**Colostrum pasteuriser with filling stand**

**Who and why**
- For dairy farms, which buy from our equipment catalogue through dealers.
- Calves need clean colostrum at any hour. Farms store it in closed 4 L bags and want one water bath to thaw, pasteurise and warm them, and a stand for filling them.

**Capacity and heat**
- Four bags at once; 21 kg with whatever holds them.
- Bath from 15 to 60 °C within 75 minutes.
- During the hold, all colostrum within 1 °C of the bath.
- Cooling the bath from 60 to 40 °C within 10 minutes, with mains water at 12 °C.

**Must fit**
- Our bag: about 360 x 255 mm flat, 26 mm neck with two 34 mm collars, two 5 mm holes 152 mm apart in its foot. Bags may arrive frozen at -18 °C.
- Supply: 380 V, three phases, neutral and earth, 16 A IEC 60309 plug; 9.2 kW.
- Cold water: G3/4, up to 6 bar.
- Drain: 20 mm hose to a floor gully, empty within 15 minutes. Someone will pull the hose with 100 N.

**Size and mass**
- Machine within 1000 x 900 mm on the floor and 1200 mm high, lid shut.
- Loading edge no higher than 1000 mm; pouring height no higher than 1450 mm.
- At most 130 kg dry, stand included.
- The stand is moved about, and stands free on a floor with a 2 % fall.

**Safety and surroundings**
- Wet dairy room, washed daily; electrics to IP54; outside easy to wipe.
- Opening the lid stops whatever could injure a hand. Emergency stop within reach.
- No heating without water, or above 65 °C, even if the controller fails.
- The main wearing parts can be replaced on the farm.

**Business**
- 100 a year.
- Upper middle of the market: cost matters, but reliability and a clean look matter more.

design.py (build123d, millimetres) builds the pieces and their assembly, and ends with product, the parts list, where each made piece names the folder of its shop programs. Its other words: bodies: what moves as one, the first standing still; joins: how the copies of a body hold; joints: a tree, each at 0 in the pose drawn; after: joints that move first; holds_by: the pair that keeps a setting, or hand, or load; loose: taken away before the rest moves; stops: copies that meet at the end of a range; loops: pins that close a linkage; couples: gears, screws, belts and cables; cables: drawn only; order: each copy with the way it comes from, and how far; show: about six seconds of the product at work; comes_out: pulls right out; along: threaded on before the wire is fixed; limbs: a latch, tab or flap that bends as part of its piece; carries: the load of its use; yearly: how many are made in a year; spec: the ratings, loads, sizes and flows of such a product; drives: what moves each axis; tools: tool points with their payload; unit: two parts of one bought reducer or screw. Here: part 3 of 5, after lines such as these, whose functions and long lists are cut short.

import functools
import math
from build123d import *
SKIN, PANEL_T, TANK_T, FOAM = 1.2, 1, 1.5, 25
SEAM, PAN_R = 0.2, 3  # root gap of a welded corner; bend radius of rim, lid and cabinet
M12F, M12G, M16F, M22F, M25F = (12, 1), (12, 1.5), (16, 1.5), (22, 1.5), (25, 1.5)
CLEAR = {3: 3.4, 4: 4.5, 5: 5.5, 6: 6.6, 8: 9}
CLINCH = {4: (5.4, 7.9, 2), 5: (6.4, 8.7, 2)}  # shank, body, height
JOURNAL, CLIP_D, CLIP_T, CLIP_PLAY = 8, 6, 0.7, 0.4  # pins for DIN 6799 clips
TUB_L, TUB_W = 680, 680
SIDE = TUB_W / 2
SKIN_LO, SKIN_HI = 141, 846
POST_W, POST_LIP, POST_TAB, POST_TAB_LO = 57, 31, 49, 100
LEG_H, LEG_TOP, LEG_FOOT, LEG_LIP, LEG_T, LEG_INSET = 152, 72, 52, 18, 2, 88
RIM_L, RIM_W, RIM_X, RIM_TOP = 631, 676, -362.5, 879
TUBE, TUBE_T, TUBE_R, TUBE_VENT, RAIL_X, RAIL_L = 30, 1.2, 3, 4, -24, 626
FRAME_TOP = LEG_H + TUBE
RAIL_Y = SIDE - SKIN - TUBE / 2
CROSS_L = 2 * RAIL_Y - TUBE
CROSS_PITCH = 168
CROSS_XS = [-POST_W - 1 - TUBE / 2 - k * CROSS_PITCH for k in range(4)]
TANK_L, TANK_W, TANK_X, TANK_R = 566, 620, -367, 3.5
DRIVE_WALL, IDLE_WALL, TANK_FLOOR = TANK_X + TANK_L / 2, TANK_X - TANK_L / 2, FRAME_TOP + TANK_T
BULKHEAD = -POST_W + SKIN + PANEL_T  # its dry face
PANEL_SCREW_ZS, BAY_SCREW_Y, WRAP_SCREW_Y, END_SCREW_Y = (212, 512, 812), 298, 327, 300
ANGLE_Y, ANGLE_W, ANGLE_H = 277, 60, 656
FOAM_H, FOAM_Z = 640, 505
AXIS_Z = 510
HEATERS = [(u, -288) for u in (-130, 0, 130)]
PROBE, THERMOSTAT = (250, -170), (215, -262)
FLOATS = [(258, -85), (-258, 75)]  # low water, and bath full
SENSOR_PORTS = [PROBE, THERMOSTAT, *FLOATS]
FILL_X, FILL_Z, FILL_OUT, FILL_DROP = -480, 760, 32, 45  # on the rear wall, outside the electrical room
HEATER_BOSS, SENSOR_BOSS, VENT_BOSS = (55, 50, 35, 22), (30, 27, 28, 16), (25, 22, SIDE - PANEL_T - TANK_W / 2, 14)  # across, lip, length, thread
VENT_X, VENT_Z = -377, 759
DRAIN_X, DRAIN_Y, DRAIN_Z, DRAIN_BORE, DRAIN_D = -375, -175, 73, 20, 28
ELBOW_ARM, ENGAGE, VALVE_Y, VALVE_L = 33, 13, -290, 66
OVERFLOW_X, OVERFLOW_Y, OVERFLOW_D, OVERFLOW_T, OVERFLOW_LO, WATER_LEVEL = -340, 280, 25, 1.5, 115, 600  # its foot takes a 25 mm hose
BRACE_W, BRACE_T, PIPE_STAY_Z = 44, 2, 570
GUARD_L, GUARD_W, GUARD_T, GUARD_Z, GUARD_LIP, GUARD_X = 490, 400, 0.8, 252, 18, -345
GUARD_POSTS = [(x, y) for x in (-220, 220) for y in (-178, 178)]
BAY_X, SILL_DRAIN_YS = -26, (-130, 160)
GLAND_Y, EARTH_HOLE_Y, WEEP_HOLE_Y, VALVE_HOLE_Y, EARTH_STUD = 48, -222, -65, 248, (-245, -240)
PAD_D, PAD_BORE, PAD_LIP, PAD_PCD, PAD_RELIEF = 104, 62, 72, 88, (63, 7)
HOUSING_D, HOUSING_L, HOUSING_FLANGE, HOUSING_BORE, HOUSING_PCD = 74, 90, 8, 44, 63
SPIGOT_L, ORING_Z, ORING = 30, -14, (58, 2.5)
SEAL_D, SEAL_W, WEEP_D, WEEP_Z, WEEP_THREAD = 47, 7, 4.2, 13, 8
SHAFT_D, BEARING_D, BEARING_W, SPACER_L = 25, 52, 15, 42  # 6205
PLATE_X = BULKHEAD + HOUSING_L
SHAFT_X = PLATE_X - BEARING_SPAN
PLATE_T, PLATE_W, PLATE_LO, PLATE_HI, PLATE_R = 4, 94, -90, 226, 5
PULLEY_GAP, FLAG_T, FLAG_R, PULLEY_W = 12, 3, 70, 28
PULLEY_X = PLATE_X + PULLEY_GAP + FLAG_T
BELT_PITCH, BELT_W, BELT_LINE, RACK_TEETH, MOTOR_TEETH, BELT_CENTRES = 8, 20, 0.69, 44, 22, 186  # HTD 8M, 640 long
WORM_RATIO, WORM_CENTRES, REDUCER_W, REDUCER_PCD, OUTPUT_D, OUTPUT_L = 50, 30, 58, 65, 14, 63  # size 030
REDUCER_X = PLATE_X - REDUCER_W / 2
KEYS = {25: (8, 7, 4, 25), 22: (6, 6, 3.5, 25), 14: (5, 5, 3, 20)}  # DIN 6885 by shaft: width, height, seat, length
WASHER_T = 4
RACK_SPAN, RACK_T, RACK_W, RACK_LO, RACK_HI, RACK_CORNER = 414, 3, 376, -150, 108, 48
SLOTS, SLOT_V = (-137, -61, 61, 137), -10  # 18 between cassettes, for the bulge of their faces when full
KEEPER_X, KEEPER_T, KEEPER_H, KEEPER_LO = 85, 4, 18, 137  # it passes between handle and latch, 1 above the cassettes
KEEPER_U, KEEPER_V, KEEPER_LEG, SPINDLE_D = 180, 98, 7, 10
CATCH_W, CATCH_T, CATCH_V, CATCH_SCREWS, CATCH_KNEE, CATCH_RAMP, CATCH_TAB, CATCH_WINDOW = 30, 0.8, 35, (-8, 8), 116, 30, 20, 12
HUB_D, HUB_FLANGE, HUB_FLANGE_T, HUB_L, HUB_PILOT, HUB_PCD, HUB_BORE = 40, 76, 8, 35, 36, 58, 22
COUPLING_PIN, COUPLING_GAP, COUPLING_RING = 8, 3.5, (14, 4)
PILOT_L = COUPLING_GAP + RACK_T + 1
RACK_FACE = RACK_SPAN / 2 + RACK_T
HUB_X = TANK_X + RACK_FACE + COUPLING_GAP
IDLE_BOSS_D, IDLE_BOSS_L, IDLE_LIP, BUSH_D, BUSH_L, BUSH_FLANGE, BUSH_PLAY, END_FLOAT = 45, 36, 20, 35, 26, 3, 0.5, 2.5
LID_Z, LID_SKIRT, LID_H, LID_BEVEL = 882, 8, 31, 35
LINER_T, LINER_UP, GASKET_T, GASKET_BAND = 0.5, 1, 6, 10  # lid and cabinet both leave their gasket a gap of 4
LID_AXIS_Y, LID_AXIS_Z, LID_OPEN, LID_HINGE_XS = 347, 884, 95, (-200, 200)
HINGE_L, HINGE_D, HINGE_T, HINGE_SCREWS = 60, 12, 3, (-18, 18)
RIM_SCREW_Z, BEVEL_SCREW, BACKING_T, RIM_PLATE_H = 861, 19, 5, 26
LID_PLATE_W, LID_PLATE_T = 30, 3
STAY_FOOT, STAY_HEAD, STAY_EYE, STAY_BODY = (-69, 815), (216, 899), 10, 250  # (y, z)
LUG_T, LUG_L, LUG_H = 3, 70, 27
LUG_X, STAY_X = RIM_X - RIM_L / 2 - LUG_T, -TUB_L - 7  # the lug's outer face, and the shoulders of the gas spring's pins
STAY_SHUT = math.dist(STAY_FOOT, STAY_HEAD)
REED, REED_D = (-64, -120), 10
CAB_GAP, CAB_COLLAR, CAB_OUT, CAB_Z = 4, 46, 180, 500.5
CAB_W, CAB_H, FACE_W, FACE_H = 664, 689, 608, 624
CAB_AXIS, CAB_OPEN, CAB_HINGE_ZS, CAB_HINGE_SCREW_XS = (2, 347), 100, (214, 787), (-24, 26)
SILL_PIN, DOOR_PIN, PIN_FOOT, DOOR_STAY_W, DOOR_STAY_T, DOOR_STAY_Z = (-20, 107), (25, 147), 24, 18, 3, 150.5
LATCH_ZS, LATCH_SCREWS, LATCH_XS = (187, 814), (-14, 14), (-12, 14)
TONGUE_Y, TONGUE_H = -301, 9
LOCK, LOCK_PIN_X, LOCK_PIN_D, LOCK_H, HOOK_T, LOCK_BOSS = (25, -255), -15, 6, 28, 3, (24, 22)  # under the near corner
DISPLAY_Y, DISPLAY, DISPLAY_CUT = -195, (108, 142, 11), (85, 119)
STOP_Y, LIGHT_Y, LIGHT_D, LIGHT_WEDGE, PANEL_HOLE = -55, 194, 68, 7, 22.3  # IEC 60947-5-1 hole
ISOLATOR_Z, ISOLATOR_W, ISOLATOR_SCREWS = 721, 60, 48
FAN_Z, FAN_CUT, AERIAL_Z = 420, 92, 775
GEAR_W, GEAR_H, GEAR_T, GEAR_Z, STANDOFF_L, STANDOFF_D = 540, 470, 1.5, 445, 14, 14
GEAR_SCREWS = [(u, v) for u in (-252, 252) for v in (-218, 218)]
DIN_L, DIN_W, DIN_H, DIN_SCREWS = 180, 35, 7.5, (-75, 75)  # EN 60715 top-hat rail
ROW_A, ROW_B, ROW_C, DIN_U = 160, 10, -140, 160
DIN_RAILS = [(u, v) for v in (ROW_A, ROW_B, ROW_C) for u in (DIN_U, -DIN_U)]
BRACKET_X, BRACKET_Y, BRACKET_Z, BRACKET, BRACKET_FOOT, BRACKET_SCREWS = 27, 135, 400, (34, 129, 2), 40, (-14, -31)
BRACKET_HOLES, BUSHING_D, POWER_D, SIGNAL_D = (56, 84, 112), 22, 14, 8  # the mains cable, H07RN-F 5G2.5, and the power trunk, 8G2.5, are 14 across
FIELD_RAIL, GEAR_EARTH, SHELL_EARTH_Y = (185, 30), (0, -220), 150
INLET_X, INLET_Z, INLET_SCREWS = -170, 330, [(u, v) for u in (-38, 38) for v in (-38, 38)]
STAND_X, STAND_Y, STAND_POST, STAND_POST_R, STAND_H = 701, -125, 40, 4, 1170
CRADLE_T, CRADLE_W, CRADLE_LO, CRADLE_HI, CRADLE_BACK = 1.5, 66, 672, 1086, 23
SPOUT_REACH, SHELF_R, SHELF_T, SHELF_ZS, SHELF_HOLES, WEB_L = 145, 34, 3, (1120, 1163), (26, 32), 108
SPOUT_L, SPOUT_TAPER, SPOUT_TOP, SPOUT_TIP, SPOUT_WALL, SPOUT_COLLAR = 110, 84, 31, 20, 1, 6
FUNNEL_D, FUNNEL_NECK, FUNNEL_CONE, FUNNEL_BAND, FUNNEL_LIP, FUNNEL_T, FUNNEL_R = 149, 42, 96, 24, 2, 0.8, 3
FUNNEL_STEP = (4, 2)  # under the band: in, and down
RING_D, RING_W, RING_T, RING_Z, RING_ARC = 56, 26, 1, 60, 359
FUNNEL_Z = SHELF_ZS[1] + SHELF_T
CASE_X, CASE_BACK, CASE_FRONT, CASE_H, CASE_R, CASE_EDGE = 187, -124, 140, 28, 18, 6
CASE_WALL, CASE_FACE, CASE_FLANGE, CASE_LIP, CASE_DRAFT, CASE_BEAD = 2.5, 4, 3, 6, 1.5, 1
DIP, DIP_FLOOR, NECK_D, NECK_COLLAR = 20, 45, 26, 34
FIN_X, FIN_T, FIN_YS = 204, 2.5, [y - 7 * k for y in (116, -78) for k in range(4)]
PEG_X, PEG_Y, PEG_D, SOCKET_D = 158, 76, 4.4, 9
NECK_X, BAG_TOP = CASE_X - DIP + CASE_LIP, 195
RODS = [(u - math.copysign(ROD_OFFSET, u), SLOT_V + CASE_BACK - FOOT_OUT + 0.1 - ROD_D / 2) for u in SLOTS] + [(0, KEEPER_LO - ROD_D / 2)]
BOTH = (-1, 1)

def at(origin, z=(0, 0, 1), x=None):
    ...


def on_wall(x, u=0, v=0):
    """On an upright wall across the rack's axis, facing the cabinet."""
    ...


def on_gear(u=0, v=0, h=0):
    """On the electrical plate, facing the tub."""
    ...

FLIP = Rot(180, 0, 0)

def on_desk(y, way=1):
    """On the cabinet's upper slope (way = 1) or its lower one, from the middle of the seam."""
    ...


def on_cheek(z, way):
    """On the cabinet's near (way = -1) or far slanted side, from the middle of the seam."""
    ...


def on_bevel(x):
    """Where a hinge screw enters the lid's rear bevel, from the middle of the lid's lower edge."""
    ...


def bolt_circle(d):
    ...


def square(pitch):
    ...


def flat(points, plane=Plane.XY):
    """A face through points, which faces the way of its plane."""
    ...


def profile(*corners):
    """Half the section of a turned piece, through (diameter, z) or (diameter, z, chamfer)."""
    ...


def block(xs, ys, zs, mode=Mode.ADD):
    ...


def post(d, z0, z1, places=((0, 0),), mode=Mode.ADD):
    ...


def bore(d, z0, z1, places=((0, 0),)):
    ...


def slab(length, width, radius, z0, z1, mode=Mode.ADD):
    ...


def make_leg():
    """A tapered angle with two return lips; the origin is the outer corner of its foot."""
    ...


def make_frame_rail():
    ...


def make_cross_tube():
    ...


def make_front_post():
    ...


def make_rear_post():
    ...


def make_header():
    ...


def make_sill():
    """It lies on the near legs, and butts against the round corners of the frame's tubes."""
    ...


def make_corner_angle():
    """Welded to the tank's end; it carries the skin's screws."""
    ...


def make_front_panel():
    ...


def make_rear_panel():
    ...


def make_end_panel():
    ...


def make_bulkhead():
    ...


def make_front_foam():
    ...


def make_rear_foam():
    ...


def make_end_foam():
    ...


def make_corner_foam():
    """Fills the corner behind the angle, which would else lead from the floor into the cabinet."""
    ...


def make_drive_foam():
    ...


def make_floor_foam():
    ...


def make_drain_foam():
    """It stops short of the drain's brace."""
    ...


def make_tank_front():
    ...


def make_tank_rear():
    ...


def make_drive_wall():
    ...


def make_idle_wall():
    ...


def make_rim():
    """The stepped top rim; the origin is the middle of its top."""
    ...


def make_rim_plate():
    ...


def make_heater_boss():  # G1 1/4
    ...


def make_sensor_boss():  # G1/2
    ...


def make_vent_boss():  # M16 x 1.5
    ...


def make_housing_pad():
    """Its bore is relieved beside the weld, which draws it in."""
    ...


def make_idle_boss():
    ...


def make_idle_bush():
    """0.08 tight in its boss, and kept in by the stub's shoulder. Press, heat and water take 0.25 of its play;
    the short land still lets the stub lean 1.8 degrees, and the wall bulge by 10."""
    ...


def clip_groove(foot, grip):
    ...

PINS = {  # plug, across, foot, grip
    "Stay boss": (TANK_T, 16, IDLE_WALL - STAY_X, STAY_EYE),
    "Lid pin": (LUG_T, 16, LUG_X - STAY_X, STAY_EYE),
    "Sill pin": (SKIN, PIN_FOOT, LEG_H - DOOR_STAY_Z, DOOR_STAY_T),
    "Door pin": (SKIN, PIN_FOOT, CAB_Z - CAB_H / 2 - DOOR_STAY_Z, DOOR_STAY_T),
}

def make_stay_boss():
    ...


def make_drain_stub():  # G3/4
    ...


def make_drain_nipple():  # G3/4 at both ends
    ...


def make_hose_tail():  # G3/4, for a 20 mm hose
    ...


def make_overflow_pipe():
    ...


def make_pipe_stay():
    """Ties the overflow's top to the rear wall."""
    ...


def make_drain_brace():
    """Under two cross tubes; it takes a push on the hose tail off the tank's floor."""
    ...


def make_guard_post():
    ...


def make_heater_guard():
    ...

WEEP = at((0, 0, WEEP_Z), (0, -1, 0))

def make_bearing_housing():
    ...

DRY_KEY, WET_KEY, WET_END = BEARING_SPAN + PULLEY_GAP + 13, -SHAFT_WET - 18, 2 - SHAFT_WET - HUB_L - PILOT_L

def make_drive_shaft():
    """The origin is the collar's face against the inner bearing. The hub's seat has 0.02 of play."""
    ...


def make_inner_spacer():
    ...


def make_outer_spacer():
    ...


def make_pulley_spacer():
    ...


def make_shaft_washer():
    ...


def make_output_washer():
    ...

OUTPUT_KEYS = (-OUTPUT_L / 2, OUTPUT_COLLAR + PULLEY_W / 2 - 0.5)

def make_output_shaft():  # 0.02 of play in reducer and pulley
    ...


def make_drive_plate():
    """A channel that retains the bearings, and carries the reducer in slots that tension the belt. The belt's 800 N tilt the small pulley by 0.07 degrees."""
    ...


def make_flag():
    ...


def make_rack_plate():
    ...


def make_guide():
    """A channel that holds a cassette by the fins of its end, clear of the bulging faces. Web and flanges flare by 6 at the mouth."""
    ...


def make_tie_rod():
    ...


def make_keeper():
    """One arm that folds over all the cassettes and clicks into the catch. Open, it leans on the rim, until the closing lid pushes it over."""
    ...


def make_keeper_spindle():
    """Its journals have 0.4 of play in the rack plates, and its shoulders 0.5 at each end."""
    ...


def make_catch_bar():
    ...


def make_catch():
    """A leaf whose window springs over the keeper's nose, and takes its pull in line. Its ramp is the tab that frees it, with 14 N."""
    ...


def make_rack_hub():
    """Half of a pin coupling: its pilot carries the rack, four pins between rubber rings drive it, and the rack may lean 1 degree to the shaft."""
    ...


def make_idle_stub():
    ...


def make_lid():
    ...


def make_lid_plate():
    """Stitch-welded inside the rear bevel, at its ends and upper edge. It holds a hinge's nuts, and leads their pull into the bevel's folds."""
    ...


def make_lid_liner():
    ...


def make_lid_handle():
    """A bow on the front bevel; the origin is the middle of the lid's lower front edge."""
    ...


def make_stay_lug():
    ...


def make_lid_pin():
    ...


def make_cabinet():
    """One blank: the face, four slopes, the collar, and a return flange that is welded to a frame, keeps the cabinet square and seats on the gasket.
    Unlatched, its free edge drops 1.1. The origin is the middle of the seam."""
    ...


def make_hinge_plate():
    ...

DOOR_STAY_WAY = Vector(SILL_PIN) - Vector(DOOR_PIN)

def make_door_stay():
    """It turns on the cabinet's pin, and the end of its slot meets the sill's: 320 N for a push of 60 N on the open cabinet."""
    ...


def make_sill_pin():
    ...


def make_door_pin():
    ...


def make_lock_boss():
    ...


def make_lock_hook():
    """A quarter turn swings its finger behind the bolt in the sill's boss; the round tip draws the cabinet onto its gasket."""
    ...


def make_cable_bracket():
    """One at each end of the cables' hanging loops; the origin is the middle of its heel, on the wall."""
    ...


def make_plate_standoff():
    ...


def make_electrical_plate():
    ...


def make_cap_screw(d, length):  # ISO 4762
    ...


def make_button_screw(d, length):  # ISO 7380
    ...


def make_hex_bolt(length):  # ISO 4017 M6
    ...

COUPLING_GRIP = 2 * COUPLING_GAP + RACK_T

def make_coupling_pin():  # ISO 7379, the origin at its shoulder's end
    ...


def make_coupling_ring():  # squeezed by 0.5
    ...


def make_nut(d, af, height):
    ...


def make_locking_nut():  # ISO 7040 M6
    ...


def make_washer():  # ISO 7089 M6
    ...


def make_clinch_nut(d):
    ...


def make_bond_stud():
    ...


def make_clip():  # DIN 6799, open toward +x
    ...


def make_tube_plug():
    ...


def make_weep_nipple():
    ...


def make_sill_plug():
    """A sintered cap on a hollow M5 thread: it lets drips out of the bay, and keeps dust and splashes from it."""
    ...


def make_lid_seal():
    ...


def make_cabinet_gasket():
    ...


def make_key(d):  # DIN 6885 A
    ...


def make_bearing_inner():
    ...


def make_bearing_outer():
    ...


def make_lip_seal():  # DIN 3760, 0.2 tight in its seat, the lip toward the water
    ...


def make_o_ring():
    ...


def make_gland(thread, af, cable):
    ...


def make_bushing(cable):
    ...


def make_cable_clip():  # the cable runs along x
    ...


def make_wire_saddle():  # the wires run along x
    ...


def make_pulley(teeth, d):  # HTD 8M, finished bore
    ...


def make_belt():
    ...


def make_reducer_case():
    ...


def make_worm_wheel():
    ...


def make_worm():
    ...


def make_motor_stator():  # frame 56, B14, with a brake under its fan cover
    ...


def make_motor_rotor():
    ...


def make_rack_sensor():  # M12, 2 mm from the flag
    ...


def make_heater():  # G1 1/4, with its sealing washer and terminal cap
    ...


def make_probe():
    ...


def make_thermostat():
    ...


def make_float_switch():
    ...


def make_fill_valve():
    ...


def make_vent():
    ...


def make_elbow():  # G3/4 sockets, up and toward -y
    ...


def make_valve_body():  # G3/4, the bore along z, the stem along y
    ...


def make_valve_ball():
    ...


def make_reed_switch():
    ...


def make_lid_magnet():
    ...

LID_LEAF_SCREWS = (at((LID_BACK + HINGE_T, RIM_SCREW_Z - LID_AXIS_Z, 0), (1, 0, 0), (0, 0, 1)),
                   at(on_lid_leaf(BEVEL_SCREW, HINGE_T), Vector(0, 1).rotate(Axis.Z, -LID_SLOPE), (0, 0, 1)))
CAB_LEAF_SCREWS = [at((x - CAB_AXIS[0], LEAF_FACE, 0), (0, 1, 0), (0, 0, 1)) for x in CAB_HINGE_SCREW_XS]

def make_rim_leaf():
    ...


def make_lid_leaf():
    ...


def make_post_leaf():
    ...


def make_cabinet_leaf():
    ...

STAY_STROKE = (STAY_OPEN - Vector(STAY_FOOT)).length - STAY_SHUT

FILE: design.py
def stay_eye(z):
    post(18, -STAY_EYE / 2, STAY_EYE / 2, [at((0, 0, z), (1, 0, 0))])
    bore(JOURNAL + 0.1, -STAY_EYE, STAY_EYE, [at((0, 0, z), (1, 0, 0))])


def make_stay_rod():
    piston = STAY_SHUT - STAY_BODY + 12 + STAY_STROKE
    with BuildPart() as part:
        post(8, 0, piston)
        post(14.8, piston, piston + 8)
        stay_eye(0)
    return part.part


def make_stay_cylinder():
    mouth = STAY_SHUT - STAY_BODY
    with BuildPart() as part:
        post(18, mouth, STAY_SHUT - 14)
        post(8, STAY_SHUT - 14, STAY_SHUT)
        bore(8.1, mouth, mouth + 12)
        bore(15, mouth + 12, STAY_SHUT - 20)
        stay_eye(STAY_SHUT)
    return part.part


def latch_block(xs, wall, x):
    """The foot of a catch or striker, tapped for two screws through the wall at y = wall."""
    block(xs, (wall, TONGUE_Y + 8), (-20, 20))
    bore(4, 0, 11, [at((x, wall, z), (0, 1, 0)) for z in LATCH_SCREWS])


def make_ball_catch():
    """Its mouth lifts a tongue that comes up to 7 low."""
    h = TONGUE_H / 2 + 0.5
    with BuildPart() as part:
        latch_block((-22, -3), SKIN - SIDE, LATCH_XS[0])
        extrude(flat([(-20, -h), (-10, -h), (-3, -h - 4), (-3, h + 4), (-10, h), (-20, h)], Plane.XZ.offset(-TONGUE_Y)), 3, both=True, mode=Mode.SUBTRACT)
    return part.part


def make_striker():
    h, root = TONGUE_H / 2, CAB_GAP + SKIN + PAN_R + 0.3
    with BuildPart() as part:
        latch_block((root, 21), SKIN - CAB_W / 2, LATCH_XS[1])
        extrude(flat([(root, -h), (root, h), (-12, h), (-18, 1.5), (-18, -1.5), (-12, -h)], Plane.XZ.offset(-TONGUE_Y)), 2.4, both=True)
    return part.part


def make_lock_body():
    with BuildPart() as part:
        post(23, -4, 0)
        post(M16F[0], 0, LOCK_H - 0.1)
        bore(8.1, -4, LOCK_H)
        bore(13, -4, -1)
    return part.part


def make_lock_spindle():
    with BuildPart() as part:
        post(8, -1.1, LOCK_H)
        post(12.8, -3.5, -1.1)
        block((-2.8, 2.8), (-2.8, 2.8), (LOCK_H, LOCK_H + HOOK_T - 0.3))
        bore(4, LOCK_H - 8, LOCK_H + HOOK_T)
        block((-1, 1), (-4, 4), (-3.5, -2), Mode.SUBTRACT)  # key slot
    return part.part


# ---------------------------------------------------------------- Bought units: controls

def make_display():
    with BuildPart() as part:
        slab(*DISPLAY[:2], 5, 0, DISPLAY[2])
        chamfer(part.faces().sort_by(Axis.Z)[-1].edges(), 1.5)
        slab(DISPLAY_CUT[0] - 1, DISPLAY_CUT[1] - 1, 3, -32, 0)
        slab(66, 100, 1, DISPLAY[2] - 1, DISPLAY[2], Mode.SUBTRACT)
        for way in (-1, 1):  # spring clips behind the panel
            y = way * DISPLAY_CUT[1] / 2
            extrude(flat([(y - way, -SKIN - 0.05), (y + way * 0.7, -SKIN - 0.05), (y - way, -9)], Plane.YZ), 12, both=True)
    return part.part


def make_screen():
    with BuildPart() as part:
        slab(66, 100, 1, DISPLAY[2] - 1, DISPLAY[2] - 0.2)
    return part.part


def panel_stem():
    """The M22 neck and contact block of a panel device."""
    post(M22F[0], -14, 0)
    slab(14, 14, 2, -42, -14)


def make_stop_collar():
    with BuildPart() as part:
        panel_stem()
        revolve(profile((0, 0), (58, 0), (58, 18, 1), (54, 18), (54, 23, 1), (45, 23), (45, 12), (0, 12)), Axis.Z)
    return part.part


def make_stop_button():
    with BuildPart() as part:
        post(20, 12, 22)
        post(40, 22, 34)
        fillet(part.faces().sort_by(Axis.Z)[-1].edges(), 6)
    return part.part


def make_stop_guard():
    with BuildPart() as part:
        revolve(profile((54, 19), (62, 19), (62, 24), (56, 32), (56, 60, 4), (0, 60), (0, 58), (52, 58, 3), (52, 31), (54, 24)), Axis.Z)
    return part.part


LIGHT_LEAN, LIGHT_JOINTS, LIGHT_NECK = Pos(0, 0, 6) * Rot(0, -LIGHT_WEDGE, 0), (34, 96, 160), (50, 2)


def make_light_base():
    with BuildPart() as part:
        post(LIGHT_D, -14, LIGHT_JOINTS[0], [LIGHT_LEAN])
        split(bisect_by=Plane.XY)
        post(LIGHT_D + 8, 0, 4)
        bore(LIGHT_NECK[0], LIGHT_JOINTS[0] - 10, LIGHT_JOINTS[0], [LIGHT_LEAN])
        panel_stem()
    return part.part


def light_tier(*corners, socket=True):
    """A tier's neck turns into the socket of the one below."""
    d, low, high = LIGHT_NECK[0], corners[0][1], corners[-1][1]
    with BuildPart() as part:
        revolve(profile((0, low - 8), (d, low - 8, 1), (d, low), *corners, (0, high)), Axis.Z)
        if socket:
            bore(d, high - 10, high)
    return part.part


def make_green_lamp():
    return light_tier((LIGHT_D, LIGHT_JOINTS[0]), (LIGHT_D, LIGHT_JOINTS[1]))


def make_red_lamp():
    return light_tier((LIGHT_D + 4, LIGHT_JOINTS[1], 1), (LIGHT_D + 4, 112, 1), (LIGHT_D, 112), (LIGHT_D, LIGHT_JOINTS[2]))


def make_buzzer():
    return light_tier((LIGHT_D + 4, LIGHT_JOINTS[2], 1), (LIGHT_D + 4, 201, 2), socket=False)


def make_isolator_plate():
    with BuildPart() as part:
        slab(ISOLATOR_W, ISOLATOR_W, 3, 0, 9)
        with BuildSketch():
            Circle(ISOLATOR_W / 2 + 5)
            Rectangle(2 * ISOLATOR_W, ISOLATOR_W - 1, mode=Mode.INTERSECT)
        extrude(amount=11)
        post(ISOLATOR_W - 3, 11, 15)
        bore(4, 0, 8.5, square(ISOLATOR_SCREWS))
    return part.part


def make_isolator_knob():
    with BuildPart() as part:
        revolve(profile((0, 15), (55, 15), (53, 28, 1), (46, 28), (42, 20), (0, 20)), Axis.Z)
        with BuildSketch(Plane.XY.offset(16)), Locations((0, -7)):
            SlotOverall(44, 15, rotation=90)
        extrude(amount=21, taper=3)
    return part.part


def make_isolator_switch():
    with BuildPart() as part:
        slab(ISOLATOR_W, ISOLATOR_W, 3, -SKIN - 3, -SKIN)
        block((-18, 18), (-28, 28), (-60, -SKIN - 3))
        post(8, -SKIN, 0)
        bore(CLEAR[4], -10, 0, square(ISOLATOR_SCREWS))
    return part.part


def filter_grille(depth):
    """A louvred frame, which snaps into a square cut-out."""
    side = FAN_CUT / 2
    slab(FAN_CUT + 14, FAN_CUT + 14, 4, 0, 6)
    block((0.3 - side, side - 0.3), (0.3 - side, side - 0.3), (-depth, 0))
    bore(78, -depth, -2)
    for k in range(-3, 4):
        block((-28, 28), (9 * k - 2.5, 9 * k + 2.5), (-2, 6), Mode.SUBTRACT)
    for way in BOTH:
        extrude(flat([(way * (side - 1), -SKIN - 0.05), (way * (side + 0.7), -SKIN - 0.05), (way * (side - 1), -9)], Plane.YZ), 12, both=True)


def make_fan():
    with BuildPart() as part:
        filter_grille(32)
        post(30, -28, -2)
    return part.part


def make_exit_filter():
    with BuildPart() as part:
        filter_grille(12)
        post(78, -8, -2)  # mat
    return part.part


def make_aerial():
    with BuildPart() as part:
        revolve(profile((0, -12), (M12G[0], -12), (M12G[0], 0), (48, 0), (46, 16, 4), (0, 16)), Axis.Z)
    return part.part


def make_mains_inlet():  # IEC 60309, 16 A, five pins
    with BuildPart() as part:
        slab(90, 90, 6, 0, 4)
        slab(62, 86, 8, 4, 42)
        post(56, 42, 80)
        bore(49, 46, 80)
        post(5, 46, 74, PolarLocations(13, 5).locations)
        bore(CLEAR[5], 0, 4, INLET_SCREWS)
    return part.part


def make_din_rail():
    half = [(13.5, 0), (13.5, DIN_H - 1), (DIN_W / 2, DIN_H - 1), (DIN_W / 2, DIN_H), (12.5, DIN_H), (12.5, 1)]
    with BuildPart() as part:
        extrude(flat(half + [(-y, z) for y, z in half[::-1]], Plane.YZ), DIN_L / 2, both=True)
        bore(CLEAR[4], 0, 1, [(u, 0) for u in DIN_SCREWS])
    return part.part


# Rail-mounted gear: (u, v), width, height, depth, terminals a side, grams
GEAR = {
    "RCD": ((212, ROW_A), 72, 85, 62, 4, 380, "residual-current circuit breaker, 4 poles, 400 V 25 A 30 mA"),
    "Heater breaker": ((147, ROW_A), 54, 85, 62, 3, 330, "circuit breaker, 3 poles, 400 V B16 A"),
    "Control breaker": ((100, ROW_A), 36, 85, 62, 2, 200, "circuit breaker, 2 poles, 230 V C2 A"),
    "Heater contactor": ((215, ROW_B), 45, 80, 78, 4, 360, "contactor, 3 poles and mirror contact, 400 V 25 A, coil 24 V"),
    "Motor breaker": ((160, ROW_B), 45, 90, 72, 3, 260, "motor-protective circuit breaker, 400 V 0.25 to 0.4 A"),
    "Motor contactor": ((105, ROW_B), 45, 60, 52, 4, 200, "mini contactor, 3 poles and mirror contact, 400 V 6 A, coil 24 V"),
    "Solid-state relay": ((160, ROW_C), 45, 90, 95, 2, 260, "solid-state relay on heat sink, 230 V 25 A, input 24 V"),
    "Power supply": ((-100, ROW_A), 53, 90, 54, 4, 190, "rail power supply, 230 V to 24 V 2.5 A 60 W"),
    "Modem": ((-155, ROW_A), 35, 90, 60, 3, 130, "cellular modem with aerial socket, 24 V 3 W"),
    "Safety relay": ((-205, ROW_A), 23, 96, 90, 2, 170, "two-channel safety relay with monitored reset and status output, 24 V 2 W, contacts 6 A"),
    "PLC": ((-160, ROW_B), 130, 90, 62, 12, 340, "compact PLC, 24 V 5 W, 12 inputs, 10 outputs, Pt100 input, RS-485"),
    "Terminal strip": ((-160, ROW_C), 156, 56, 40, 24, 260, "strip of 24 two-tier plug-in terminal blocks, 500 V 24 A"),
}
RELAY_US = [GEAR["Solid-state relay"][0][0] + du for du in (60, 0, -60)]


def make_rail_unit(name):
    _, width, height, depth, poles, *_ = GEAR[name]
    lip, shoulder = DIN_W / 2, 0.7 * depth
    half = [(lip + 0.1, 0), (lip + 0.1, -1.05), (lip - 0.6, -1.05), (lip - 0.6, -1.6), (lip + 1, -4), (height / 2, -4), (height / 2, shoulder), (height / 4, shoulder), (height / 4, depth)]
    with BuildPart() as part:
        extrude(flat(half + [(-y, z) for y, z in half[::-1]], Plane.YZ), width / 2, both=True)
        bore(4.5, shoulder - 4, shoulder, GridLocations(width / poles, 0.75 * height, poles, 2).locations)
        if "breaker" in name or name == "RCD":
            block((4 - width / 2, width / 2 - 4), (2, 9), (depth, depth + 6))  # toggle
        if name == "Solid-state relay":
            with GridLocations(6, 0, 7, 1), Locations((0, 0, 24)):
                Box(3.5, height, 36, mode=Mode.SUBTRACT)  # fins
    return part.part


def make_bag(full):
    """A 4 L bag with sloped shoulders, its spout, and a strip with two holes for the pegs."""
    floor, top, back, front = 8 - PEG_X, CASE_X - DIP - 5, CASE_BACK + 6, CASE_FRONT - 6
    outline = flat([(floor, back), (125, back), (top, -40), (top, 40), (125, front), (floor, front)])
    spout = [at((0, 0, 0), (1, 0, 0))]
    with BuildPart() as part:
        extrude(outline, CASE_H - CASE_FACE - 0.1 if full else 0.3, both=True)
        if full:
            fillet(part.edges(), 8)
        block((-PEG_X - 5, floor + 9), (-100, 100), (-0.3, 0.3))
        bore(PEG_D + 0.6, -1, 1, [(-PEG_X, way * PEG_Y) for way in (-1, 1)])
        post(NECK_D - 0.1, top - 8, BAG_TOP, spout)
        for x in (NECK_X + 0.05, top):  # the neck's two collars lie on both sides of the cassette's wall
            post(NECK_COLLAR, x, x + 1.8, spout)
        if full:
            post(NECK_D + 4, BAG_TOP - 16, BAG_TOP, spout)  # screw cap
        else:
            bore(SPOUT_TIP + 2, top - 4, BAG_TOP, spout)
    return part.part


# ---------------------------------------------------------------- Where the copies stand

TANK, LID, CABINET, STAND = Pos(TANK_X, 0, FRAME_TOP), Pos(RIM_X, 0, LID_Z), Pos(0, 0, CAB_Z), Pos(STAND_X, STAND_Y, 0)
FRONT, REAR = Pos(0, -SIDE, 0), Pos(0, SIDE, 0)
LEFT, RIGHT, NEAR, FAR, BELOW, ABOVE = (-1, 0, 0), (1, 0, 0), (0, -1, 0), (0, 1, 0), (0, 0, -1), (0, 0, 1)
LEGS = [Pos(x, way * (SIDE - SKIN), 0) * Rot(0, 0, 90 * k) for k, (x, way) in enumerate(((-SKIN, -1), (-SKIN, 1), (LEG_INSET - TUB_L, 1), (LEG_INSET - TUB_L, -1)))]
CROSSES = [at((x, -CROSS_L / 2, LEG_H + TUBE / 2), FAR, LEFT) for x in CROSS_XS]
FLOOR_BAYS = [Pos(x - CROSS_PITCH / 2, 0, FRAME_TOP - FOAM) for x in CROSS_XS[:3]]
END_SPOTS = [(way * y, z) for way in BOTH for y in (WRAP_SCREW_Y, END_SCREW_Y) for z in PANEL_SCREW_ZS]
BAY_SPOTS = [(way * BAY_SCREW_Y, z) for way in BOTH for z in PANEL_SCREW_ZS]
GUARD_FEET = [Pos(GUARD_X + x, y, TANK_FLOOR) for x, y in GUARD_POSTS]
PORT = DRIVE_WALL + SENSOR_BOSS[2]
VALVE = at((DRAIN_X, VALVE_Y, DRAIN_Z), NEAR, RIGHT)
SILL = lambda y, up=0: Pos(BAY_X, y, LEG_H + up)
INLET = at((INLET_X, SIDE, INLET_Z), FAR, LEFT)
FILL_BOSS = at((FILL_X, TANK_W / 2, FILL_Z), FAR, LEFT)
FILL = FILL_BOSS * Pos(0, 0, SENSOR_BOSS[2])
SMALL_GLAND_YS = (EARTH_HOLE_Y, WEEP_HOLE_Y, VALVE_HOLE_Y)
BOND, SHELL_BOND = at((-135, -RAIL_Y, LEG_H), BELOW), CABINET * on_desk(SHELL_EARTH_Y, -1) * Pos(0, 0, -SKIN) * FLIP
EARTHS = [on_wall(BULKHEAD, *EARTH_STUD), on_gear(*GEAR_EARTH) * Rot(0, 0, -90)]

SHAFT, HOUSING, PLATE = on_wall(SHAFT_X), on_wall(BULKHEAD), on_wall(PLATE_X)
WEEP_PORT = HOUSING * WEEP * Pos(0, 0, HOUSING_D / 2)
GEARMOTOR, OUTPUT = on_wall(REDUCER_X, 0, BELT_CENTRES), on_wall(REDUCER_X + OUTPUT_L / 2, 0, BELT_CENTRES)
BEARINGS = [SHAFT, SHAFT * Pos(0, 0, BEARING_W + SPACER_L)]
in_seat = lambda d, z: at((0, d / 2 - KEYS[d][2], z), FAR, ABOVE)
SHAFT_ENDS = [on_wall(PULLEY_X + PULLEY_W), on_wall(HUB_X - PILOT_L) * FLIP]
OUTPUT_ENDS = [on_wall(PULLEY_X + PULLEY_W, 0, BELT_CENTRES), on_wall(REDUCER_X - OUTPUT_L / 2, 0, BELT_CENTRES) * FLIP]
REDUCER_BOLTS = [on_wall(PLATE_X + PLATE_T, u, BELT_CENTRES + v) for u, v in bolt_circle(REDUCER_PCD)]
RACK_ENDS = [on_wall(TANK_X + RACK_FACE), at((TANK_X - RACK_FACE, 0, AXIS_Z), LEFT, NEAR)]
COUPLING_PINS = [on_wall(HUB_X, u, v) * FLIP for u, v in bolt_circle(HUB_PCD)]
COUPLING_RINGS = [pin * Pos(0, 0, z - COUPLING_RING[1] / 2) for z in (COUPLING_GAP / 2, COUPLING_GRIP - COUPLING_GAP / 2) for pin in COUPLING_PINS]
SPINDLE, CATCH = on_wall(TANK_X, KEEPER_U, KEEPER_V), at((TANK_X + KEEPER_X, -KEEPER_U, AXIS_Z), NEAR, RIGHT)
TO_RIM = Vector(TANK_W / 2 - TANK_T - KEEPER_U, RIM_TOP - AXIS_Z - KEEPER_V)
KEEPER_OPEN = 180 - math.degrees(math.atan2(TO_RIM.Y, TO_RIM.X) + math.asin((KEEPER_LO + KEEPER_H - KEEPER_V) / TO_RIM.length))

LID_HINGES = [at((RIM_X + x, LID_AXIS_Y, LID_AXIS_Z), RIGHT, FAR) for x in LID_HINGE_XS]
CAB_HINGES = [Pos(*CAB_AXIS, z) for z in CAB_HINGE_ZS]
leaf_screws = lambda hinges, screws: [hinge * screws * Pos(dz, 0) for hinge in hinges for dz in HINGE_SCREWS]
RIM_SCREWS, LID_SCREWS = (leaf_screws(LID_HINGES, screws) for screws in LID_LEAF_SCREWS)
POST_SCREWS, COLLAR_SCREWS = (leaf_screws(CAB_HINGES, screws) for screws in CAB_LEAF_SCREWS)
behind = lambda screws, grip: [screw * Pos(0, 0, -grip) * FLIP for screw in screws]
STAY_WAY = Vector(0, STAY_HEAD[0] - STAY_FOOT[0], STAY_HEAD[1] - STAY_FOOT[1]).normalized()
STAY_MID = STAY_X - CLIP_PLAY / 2 - STAY_EYE / 2
STAY = at((STAY_MID, *STAY_FOOT), STAY_WAY, RIGHT)
LUG = at((LUG_X + LUG_T, *STAY_HEAD), LEFT, NEAR)

PIN_PLACES = {"Stay boss": at((IDLE_WALL, *STAY_FOOT), LEFT, ABOVE), "Lid pin": at((LUG_X, *STAY_HEAD), LEFT, BELOW),
              "Sill pin": at((*SILL_PIN, LEG_H), BELOW, LEFT), "Door pin": at((*DOOR_PIN, CAB_Z - CAB_H / 2), BELOW, LEFT)}
CLIPS = [place * Pos(0, 0, clip_groove(*PINS[name][2:])[0] + 0.025) for name, place in PIN_PLACES.items()]
DOOR_STAY = at((*DOOR_PIN, DOOR_STAY_Z - CLIP_PLAY / 2), ABOVE, DOOR_STAY_WAY)
HINGE_PLATES = [*(at((CAB_HINGE_SCREW_XS[0], SIDE - SKIN, z), NEAR, ABOVE) for z in CAB_HINGE_ZS),
                *(at((CAB_HINGE_SCREW_XS[1], CAB_W / 2 - SKIN, z), NEAR, way) for z, way in zip(CAB_HINGE_ZS, (BELOW, ABOVE)))]

DESK_DISPLAY, DESK_STOP, DESK_LIGHT = (CABINET * on_desk(y) for y in (DISPLAY_Y, STOP_Y, LIGHT_Y))
ISOLATOR, FAN, LOCK_AT = CABINET * on_cheek(ISOLATOR_Z, -1), CABINET * on_cheek(FAN_Z, 1), Pos(*LOCK, CAB_Z - CAB_H / 2)
RAILS = [on_gear(u, v) for u, v in DIN_RAILS] + [on_wall(BULKHEAD, *FIELD_RAIL)]
RAIL_SCREWS = [rail * Pos(u, 0, 1) for rail in RAILS for u in DIN_SCREWS]
BRACKETS = [Pos(BULKHEAD, BRACKET_Y, BRACKET_Z) * Rot(0, 0, 90), Pos(BRACKET_X, CAB_W / 2 - SKIN, BRACKET_Z)]
BUSHINGS = [[bracket * Pos(0, -y) for y in BRACKET_HOLES[::way]] for bracket, way in zip(BRACKETS, BOTH)]  # mains, power and signals
EXIT_FILTER, AERIAL = CABINET * on_desk(-DIN_U, -1), CABINET * on_cheek(AERIAL_Z, 1)
MAINS_RISE_Y, VALVE_LEAD_X, HEATER_LEAD_Z = 72, FILL_X + 55, 320
CABLE_CLIPS = [*(at((VALVE_LEAD_X, SIDE, z), FAR, ABOVE) for z in (620, 400, 180)), *(at((BULKHEAD, MAINS_RISE_Y, z), RIGHT, ABOVE) for z in (360, 410)),
               at((BRACKET_X, CAB_W / 2 - SKIN, 620), NEAR, ABOVE), *(at((CAB_OUT - SKIN, y, ISOLATOR_Z), LEFT, FAR) for y in (220, 50, -120))]
LANE, RISER, LEAD_X = 75, 63, -28  # the wires run between the rows of gear
SADDLES = [*(on_wall(BULKHEAD, y, HEATER_LEAD_Z - AXIS_Z) for y in (-85, 35)),
           *(on_gear(u, ROW_A - LANE) for u in (-134, 111)), *(on_gear(u, ROW_B - LANE) for u in (-86, 140)), *(on_gear(u, ROW_C - LANE) for u in (-40, 130))]
on_rail = lambda name: on_gear(*GEAR[name][0], DIN_H)

POST_FACE = STAND * Pos(0, -STAND_POST / 2, 0)
SPOUT = POST_FACE * Pos(0, -SPOUT_REACH, 0)
CONE_LEAN = math.atan2((FUNNEL_D - FUNNEL_NECK) / 2 - FUNNEL_STEP[0], FUNNEL_CONE - FUNNEL_STEP[1] - FUNNEL_T)
RING_X = FUNNEL_NECK / 2 - FUNNEL_T + (RING_Z - FUNNEL_T) * math.tan(CONE_LEAN) + (FUNNEL_T + RING_D / 2) / math.cos(CONE_LEAN)
FUNNEL = SPOUT * Pos(0, 0, FUNNEL_Z + SPOUT_COLLAR)
CASSETTES = [SPOUT * at((0, 0, CRADLE_LO + CRADLE_T + FIN_X), RIGHT, ABOVE), *(at((TANK_X, u, AXIS_Z + SLOT_V), NEAR, RIGHT) for u in (SLOTS[0], SLOTS[-1], SLOTS[1]))]
HALVES = [place * Rot(0, turn, 0) for place in CASSETTES for turn in (0, 180)]


def copies(piece, places):
    return [place * piece for place in places]


if __name__ == "__main__":
    nut4, nut5 = (make_clinch_nut(d) for d in (4, 5))
    assembly = Compound(children=[
        *copies(make_leg(), LEGS),  # Leg
        *copies(make_frame_rail(), [at((RAIL_X, way * RAIL_Y, LEG_H + TUBE / 2), LEFT) for way in BOTH]),  # Frame rail
        *copies(make_tube_plug(), [at((RAIL_X - RAIL_L, way * RAIL_Y, LEG_H + TUBE / 2), LEFT) for way in BOTH]),  # Tube plug
        *copies(make_cross_tube(), CROSSES),  # Cross tube
        TANK * make_tank_front(),  # Tank front-1
        TANK * make_tank_rear(),  # Tank rear-1
        on_wall(DRIVE_WALL) * make_drive_wall(),  # Drive wall-1
        on_wall(IDLE_WALL + TANK_T) * make_idle_wall(),  # Idle wall-1
        on_wall(DRIVE_WALL) * make_housing_pad(),  # Housing pad-1
        *copies(make_heater_boss(), [on_wall(DRIVE_WALL, *spot) for spot in HEATERS]),  # Heater boss
        *copies(make_sensor_boss(), [on_wall(DRIVE_WALL, *spot) for spot in SENSOR_PORTS] + [FILL_BOSS]),  # Sensor boss
        at((VENT_X, -TANK_W / 2, VENT_Z), NEAR) * make_vent_boss(),  # Vent boss-1
        on_wall(IDLE_WALL + TANK_T) * make_idle_boss(),  # Idle boss-1
        on_wall(IDLE_WALL + TANK_T + IDLE_BOSS_L) * make_idle_bush(),  # Idle bush-1
        PIN_PLACES["Stay boss"] * make_stay_boss(),  # Stay boss-1
        at((DRAIN_X, DRAIN_Y, FRAME_TOP), BELOW) * make_drain_stub(),  # Drain stub-1
        Pos(OVERFLOW_X, OVERFLOW_Y, OVERFLOW_LO) * make_overflow_pipe(),  # Overflow pipe-1
        Pos(OVERFLOW_X, OVERFLOW_Y, PIPE_STAY_Z) * make_pipe_stay(),  # Pipe stay-1
        Pos(CROSS_XS[1] - CROSS_PITCH / 2, DRAIN_Y, LEG_H) * make_drain_brace(),  # Drain brace-1
        *copies(make_guard_post(), GUARD_FEET),  # Guard post
        Pos(GUARD_X, 0, GUARD_Z) * make_heater_guard(),  # Heater guard-1
        *copies(make_locking_nut(), [foot * Pos(0, 0, GUARD_Z - TANK_FLOOR + 1.6) for foot in GUARD_FEET]),  # Guard nut
        *copies(make_washer(), [foot * Pos(0, 0, GUARD_Z - TANK_FLOOR) for foot in GUARD_FEET] + REDUCER_BOLTS),  # Washer
        Pos(RIM_X, 0, RIM_TOP) * make_rim(),  # Rim-1
        *copies(make_rim_plate(), [at((RIM_X + x, RIM_W / 2 - SKIN, RIM_SCREW_Z), NEAR, RIGHT) for x in LID_HINGE_XS]),  # Rim plate
        Pos(TANK_X, 0, RIM_TOP) * make_lid_seal(),  # Lid seal-1
        FRONT * make_front_post(),  # Front post-1
        REAR * make_rear_post(),  # Rear post-1
        *copies(make_hinge_plate(), HINGE_PLATES),  # Hinge plate
        Pos(0, 0, SKIN_HI) * make_header(),  # Header-1
        Pos(0, 0, LEG_H) * make_sill(),  # Sill-1
        PIN_PLACES["Sill pin"] * make_sill_pin(),  # Sill pin-1
        Pos(LOCK_PIN_X, LOCK[1], LEG_H + SKIN) * make_lock_boss(),  # Lock boss-1
        Pos(LOCK_PIN_X, LOCK[1], LEG_H) * FLIP * make_hex_bolt(40),  # Lock bolt-1
        *copies(make_corner_angle(), [Pos(PANEL_T - TUB_L, way * ANGLE_Y, PANEL_SCREW_ZS[1]) * Rot(90 - 90 * way, 0, 0) for way in BOTH]),  # Corner angle
        at((TANK_X, -TANK_W / 2, FOAM_Z), NEAR, RIGHT) * make_front_foam(),  # Front foam-1
        at((TANK_X, TANK_W / 2, FOAM_Z), FAR, LEFT) * make_rear_foam(),  # Rear foam-1
        at((IDLE_WALL, 0, FOAM_Z), LEFT, NEAR) * make_end_foam(),  # End foam-1
        *copies(make_corner_foam(), [at((IDLE_WALL, way * ANGLE_Y, PANEL_SCREW_ZS[1]), LEFT, (0, way, 0)) for way in BOTH]),  # Corner foam
        on_wall(DRIVE_WALL) * make_drive_foam(),  # Drive foam-1
        *copies(make_floor_foam(), FLOOR_BAYS[::2]),  # Floor foam
        FLOOR_BAYS[1] * make_drain_foam(),  # Drain foam-1
        FRONT * make_front_panel(),  # Front panel-1
        REAR * make_rear_panel(),  # Rear panel-1
        Pos(-TUB_L, 0, 0) * make_end_panel(),  # End panel-1
        HOUSING * make_bulkhead(),  # Bulkhead-1
        *copies(nut5, [at((SKIN + PANEL_T - TUB_L, *spot), RIGHT) for spot in END_SPOTS] + [at((-POST_W - PANEL_T, *spot), LEFT) for spot in BAY_SPOTS]),  # Panel nut
        *copies(make_button_screw(5, 6), [at((-TUB_L, *spot), LEFT) for spot in END_SPOTS] + [at((BULKHEAD, *spot), RIGHT) for spot in BAY_SPOTS]),  # Panel screw
        at((VENT_X, -SIDE, VENT_Z), NEAR) * make_vent(),  # Vent-1
        Pos(DRAIN_X, DRAIN_Y, DRAIN_Z) * make_elbow(),  # Elbow-1
        at((DRAIN_X, DRAIN_Y - ELBOW_ARM + ENGAGE, DRAIN_Z), NEAR) * make_drain_nipple(),  # Drain nipple-1
        VALVE * make_valve_body(),  # Valve body-1
        VALVE * make_valve_ball(),  # Valve ball-1
        VALVE * Pos(0, 0, VALVE_L / 2) * make_hose_tail(),  # Hose tail-1
        *copies(make_heater(), [on_wall(DRIVE_WALL + HEATER_BOSS[2], *spot) for spot in HEATERS]),  # Heater
        on_wall(PORT, *PROBE) * make_probe(),  # Temperature probe-1
        on_wall(PORT, *THERMOSTAT) * make_thermostat(),  # Thermostat-1
        *copies(make_float_switch(), [on_wall(PORT, *port) for port in FLOATS]),  # Float switch
        FILL * make_fill_valve(),  # Fill valve-1
        SILL(GLAND_Y, SKIN) * make_gland(M25F, 29, POWER_D + 0.4),  # Mains gland-1
        SILL(GLAND_Y, -5) * make_nut(M25F[0], 30, 5),  # Mains gland nut-1
        *copies(make_gland(M12G, 15, 5.4), [SILL(y, SKIN) for y in SMALL_GLAND_YS]),  # Small gland
        *copies(make_nut(M12G[0], 17, 5), [SILL(y, -5) for y in SMALL_GLAND_YS]),  # Small gland nut
        *copies(nut5, [SILL(y) * FLIP for y in SILL_DRAIN_YS]),  # Sill nut
        *copies(make_sill_plug(), [SILL(y, -CLINCH[5][2]) * FLIP for y in SILL_DRAIN_YS]),  # Sill plug
        *copies(make_bond_stud(), [BOND, SHELL_BOND]),  # Bond stud
        INLET * make_mains_inlet(),  # Mains inlet-1
        *copies(nut5, [INLET * Pos(u, v, -PANEL_T) * FLIP for u, v in INLET_SCREWS]),  # Inlet nut
        *copies(make_button_screw(5, 8), [INLET * Pos(u, v, 4) for u, v in INLET_SCREWS]),  # Inlet screw
        Pos(*REED, RIM_TOP) * make_reed_switch(),  # Lid switch-1
        # Rack drive
        HOUSING * make_bearing_housing(),  # Bearing housing-1
        WEEP_PORT * make_weep_nipple(),  # Weep nipple-1
        HOUSING * Pos(0, 0, ORING_Z) * make_o_ring(),  # O-ring-1
        *copies(make_lip_seal(), [HOUSING * Pos(0, 0, 1 - SPIGOT_L + k * SEAL_W) for k in (1, 0)]),  # Lip seal
        *copies(make_cap_screw(6, 20), [HOUSING * Pos(u, v, HOUSING_FLANGE) for u, v in bolt_circle(PAD_PCD)]),  # Housing screw
        SHAFT * make_drive_shaft(),  # Drive shaft-1
        *copies(make_bearing_inner(), BEARINGS),  # Bearing inner ring
        *copies(make_bearing_outer(), BEARINGS),  # Bearing outer ring
        SHAFT * Pos(0, 0, BEARING_W) * make_inner_spacer(),  # Inner spacer-1
        SHAFT * Pos(0, 0, BEARING_W) * make_outer_spacer(),  # Outer spacer-1
        PLATE * make_pulley_spacer(),  # Pulley spacer-1
        PLATE * Pos(0, 0, PULLEY_GAP) * make_flag(),  # Flag-1
        SHAFT * in_seat(SHAFT_D, DRY_KEY) * make_key(SHAFT_D),  # Pulley key-1
        SHAFT * in_seat(HUB_BORE, WET_KEY) * make_key(HUB_BORE),  # Hub key-1
        on_wall(PULLEY_X) * make_pulley(RACK_TEETH, SHAFT_D),  # Rack pulley-1
        *copies(make_shaft_washer(), SHAFT_ENDS),  # Shaft washer
        *copies(make_cap_screw(8, 20), [end * Pos(0, 0, WASHER_T) for end in SHAFT_ENDS]),  # Shaft screw
        PLATE * make_drive_plate(),  # Drive plate-1
        *copies(make_cap_screw(5, 12), [PLATE * Pos(u, v, PLATE_T) for u, v in bolt_circle(HOUSING_PCD)]),  # Plate screw
        PLATE * Pos(0, -FLAG_R) * make_rack_sensor(),  # Rack sensor-1
        *copies(make_nut(M12F[0], 17, 4), [PLATE * Pos(0, -FLAG_R, z) for z in (-4, PLATE_T)]),  # Sensor nut
        GEARMOTOR * make_reducer_case(),  # Reducer case-1
        GEARMOTOR * make_worm(),  # Worm-1
        GEARMOTOR * make_worm_wheel(),  # Worm wheel-1
        GEARMOTOR * make_motor_stator(),  # Motor stator-1
        GEARMOTOR * make_motor_rotor(),  # Motor rotor-1
        *copies(make_hex_bolt(16), [bolt * Pos(0, 0, 1.6) for bolt in REDUCER_BOLTS]),  # Reducer bolt
        OUTPUT * make_output_shaft(),  # Output shaft-1
        *copies(make_key(OUTPUT_D), [OUTPUT * in_seat(OUTPUT_D, z) for z in OUTPUT_KEYS]),  # Output key
        on_wall(PULLEY_X, 0, BELT_CENTRES) * make_pulley(MOTOR_TEETH, OUTPUT_D),  # Motor pulley-1
        *copies(make_output_washer(), OUTPUT_ENDS),  # Output washer
        *copies(make_cap_screw(5, 16), [end * Pos(0, 0, WASHER_T) for end in OUTPUT_ENDS]),  # Output screw
        on_wall(PULLEY_X + (PULLEY_W - BELT_W) / 2) * make_belt(),  # Belt-1
        # Rack
        *copies(make_rack_plate(), [RACK_ENDS[0], on_wall(TANK_X - RACK_SPAN / 2)]),  # Rack plate
        *copies(make_guide(), [end * Pos(u, 0, -RACK_T) for end in RACK_ENDS for u in SLOTS]),  # Guide
        *copies(make_tie_rod(), [on_wall(TANK_X, u, v) for u, v in RODS]),  # Tie rod
        on_wall(TANK_X + KEEPER_X - KEEPER_T / 2) * make_keeper(),  # Keeper-1
        SPINDLE * make_keeper_spindle(),  # Keeper spindle-1
        CATCH * Pos(-KEEPER_X, CATCH_V) * make_catch_bar(),  # Catch bar-1
        CATCH * make_catch(),  # Catch-1
        *copies(make_button_screw(3, 4), [CATCH * Pos(dx, CATCH_V, CATCH_T) for dx in CATCH_SCREWS]),  # Catch screw
        on_wall(HUB_X) * make_rack_hub(),  # Rack hub-1
        *copies(make_coupling_pin(), COUPLING_PINS),  # Coupling pin
        *copies(make_coupling_ring(), COUPLING_RINGS),  # Coupling ring
        RACK_ENDS[1] * make_idle_stub(),  # Idle stub-1
        *copies(make_cap_screw(8, 10), [RACK_ENDS[1] * Pos(u, v, -RACK_T) * FLIP for u, v in bolt_circle(HUB_PCD)]),  # Hub bolt
        # Lid
        LID * make_lid(),  # Lid-1
        *copies(make_lid_plate(), behind([LID * on_bevel(x) for x in LID_HINGE_XS], PANEL_T)),  # Lid plate
        LID * Pos(0, 0, LINER_UP) * make_lid_liner(),  # Lid liner-1
        Pos(*REED, LID_Z + LINER_UP) * FLIP * make_lid_magnet(),  # Lid magnet-1
        LID * Pos(0, -RIM_W / 2, 0) * make_lid_handle(),  # Lid handle-1
        LUG * make_stay_lug(),  # Stay lug-1
        PIN_PLACES["Lid pin"] * make_lid_pin(),  # Lid pin-1
        STAY * make_stay_rod(),  # Gas spring rod-1
        STAY * make_stay_cylinder(),  # Gas spring cylinder-1
        *copies(make_clip(), CLIPS),  # Clip
        *copies(make_rim_leaf(), LID_HINGES),  # Rim leaf
        *copies(make_lid_leaf(), LID_HINGES),  # Lid leaf
        *copies(make_post_leaf(), CAB_HINGES),  # Post leaf
        *copies(make_cabinet_leaf(), CAB_HINGES),  # Cabinet leaf
        *copies(make_button_screw(5, 10), RIM_SCREWS + POST_SCREWS),  # Hinge screw
        *copies(make_button_screw(5, 10), LID_SCREWS),  # Lid screw
        *copies(make_button_screw(5, 20), COLLAR_SCREWS),  # Collar screw
        *copies(nut5, behind(LID_SCREWS, HINGE_T + PANEL_T + LID_PLATE_T)),  # Hinge nut
        # Cabinet
        CABINET * make_cabinet(),  # Cabinet-1
        PIN_PLACES["Door pin"] * make_door_pin(),  # Door pin-1
        DOOR_STAY * make_door_stay(),  # Door stay-1
        at((0, 0, CAB_Z), RIGHT, FAR) * make_cabinet_gasket(),  # Cabinet gasket-1
        *copies(make_ball_catch(), [Pos(0, 0, z) for z in LATCH_ZS]),  # Ball catch
        *copies(make_striker(), [Pos(0, 0, z) for z in LATCH_ZS]),  # Striker
        *copies(make_button_screw(4, 10), [at((x, y, z + dz), NEAR) for x, y in zip(LATCH_XS, (-SIDE, -CAB_W / 2)) for z in LATCH_ZS for dz in LATCH_SCREWS]),  # Latch screw
        LOCK_AT * make_lock_body(),  # Lock body-1
        LOCK_AT * make_lock_spindle(),  # Lock spindle-1
        LOCK_AT * Pos(0, 0, LOCK_H) * make_lock_hook(),  # Lock hook-1
        LOCK_AT * Pos(0, 0, LOCK_H + HOOK_T) * make_button_screw(4, 8),  # Lock screw-1
        LOCK_AT * Pos(0, 0, SKIN) * make_nut(M16F[0], 20, 4),  # Lock nut-1
        DESK_DISPLAY * make_display(),  # Display-1
        DESK_DISPLAY * make_screen(),  # Screen-1
        DESK_STOP * make_stop_collar(),  # Stop collar-1
        DESK_STOP * make_stop_button(),  # Stop button-1
        DESK_STOP * make_stop_guard(),  # Stop guard-1
        DESK_LIGHT * make_light_base(),  # Light base-1
        DESK_LIGHT * LIGHT_LEAN * make_green_lamp(),  # Green lamp-1
        DESK_LIGHT * LIGHT_LEAN * make_red_lamp(),  # Red lamp-1
        DESK_LIGHT * LIGHT_LEAN * make_buzzer(),  # Buzzer-1
        *copies(make_nut(M22F[0], 27, 6), [desk * Pos(0, 0, -SKIN) * FLIP for desk in (DESK_STOP, DESK_LIGHT)]),  # Desk nut
        ISOLATOR * make_isolator_plate(),  # Isolator plate-1
        ISOLATOR * make_isolator_knob(),  # Isolator knob-1
        ISOLATOR * make_isolator_switch(),  # Isolator switch-1
        *copies(make_button_screw(4, 12), [ISOLATOR * Pos(u, v, -SKIN - 3) * FLIP for u, v in square(ISOLATOR_SCREWS)]),  # Isolator screw
        *copies(make_cable_bracket(), BRACKETS),  # Cable bracket
        *copies(nut5, [bracket * at((0, -BRACKET[2], z), NEAR) for bracket in BRACKETS for z in BRACKET_SCREWS]),  # Bracket nut
        *copies(make_button_screw(5, 6), [bracket * at((0, t, z), FAR) for bracket, t in zip(BRACKETS, (PANEL_T, SKIN)) for z in BRACKET_SCREWS]),  # Bracket screw
        *copies(make_bushing(POWER_D), BUSHINGS[0][:2] + BUSHINGS[1][:2]),  # Cable clamp
        *copies(make_bushing(SIGNAL_D), [row[2] for row in BUSHINGS]),  # Signal clamp
        *copies(make_cable_clip(), CABLE_CLIPS),  # Cable clip
        *copies(make_wire_saddle(), SADDLES),  # Wire saddle
        FAN * make_fan(),  # Filter fan-1
        EXIT_FILTER * make_exit_filter(),  # Exit filter-1
        AERIAL * make_aerial(),  # Aerial-1
        AERIAL * Pos(0, 0, -SKIN) * FLIP * make_nut(M12G[0], 17, 5),  # Aerial nut-1
        *copies(make_plate_standoff(), [on_gear(u, v, -GEAR_T - STANDOFF_L) for u, v in GEAR_SCREWS]),  # Plate standoff
        on_gear() * make_electrical_plate(),  # Electrical plate-1
        *copies(make_cap_screw(5, 10), [on_gear(u, v) for u, v in GEAR_SCREWS]),  # Standoff screw
        *copies(make_din_rail(), RAILS),  # DIN rail
        *copies(make_button_screw(4, 6), RAIL_SCREWS),  # Rail screw
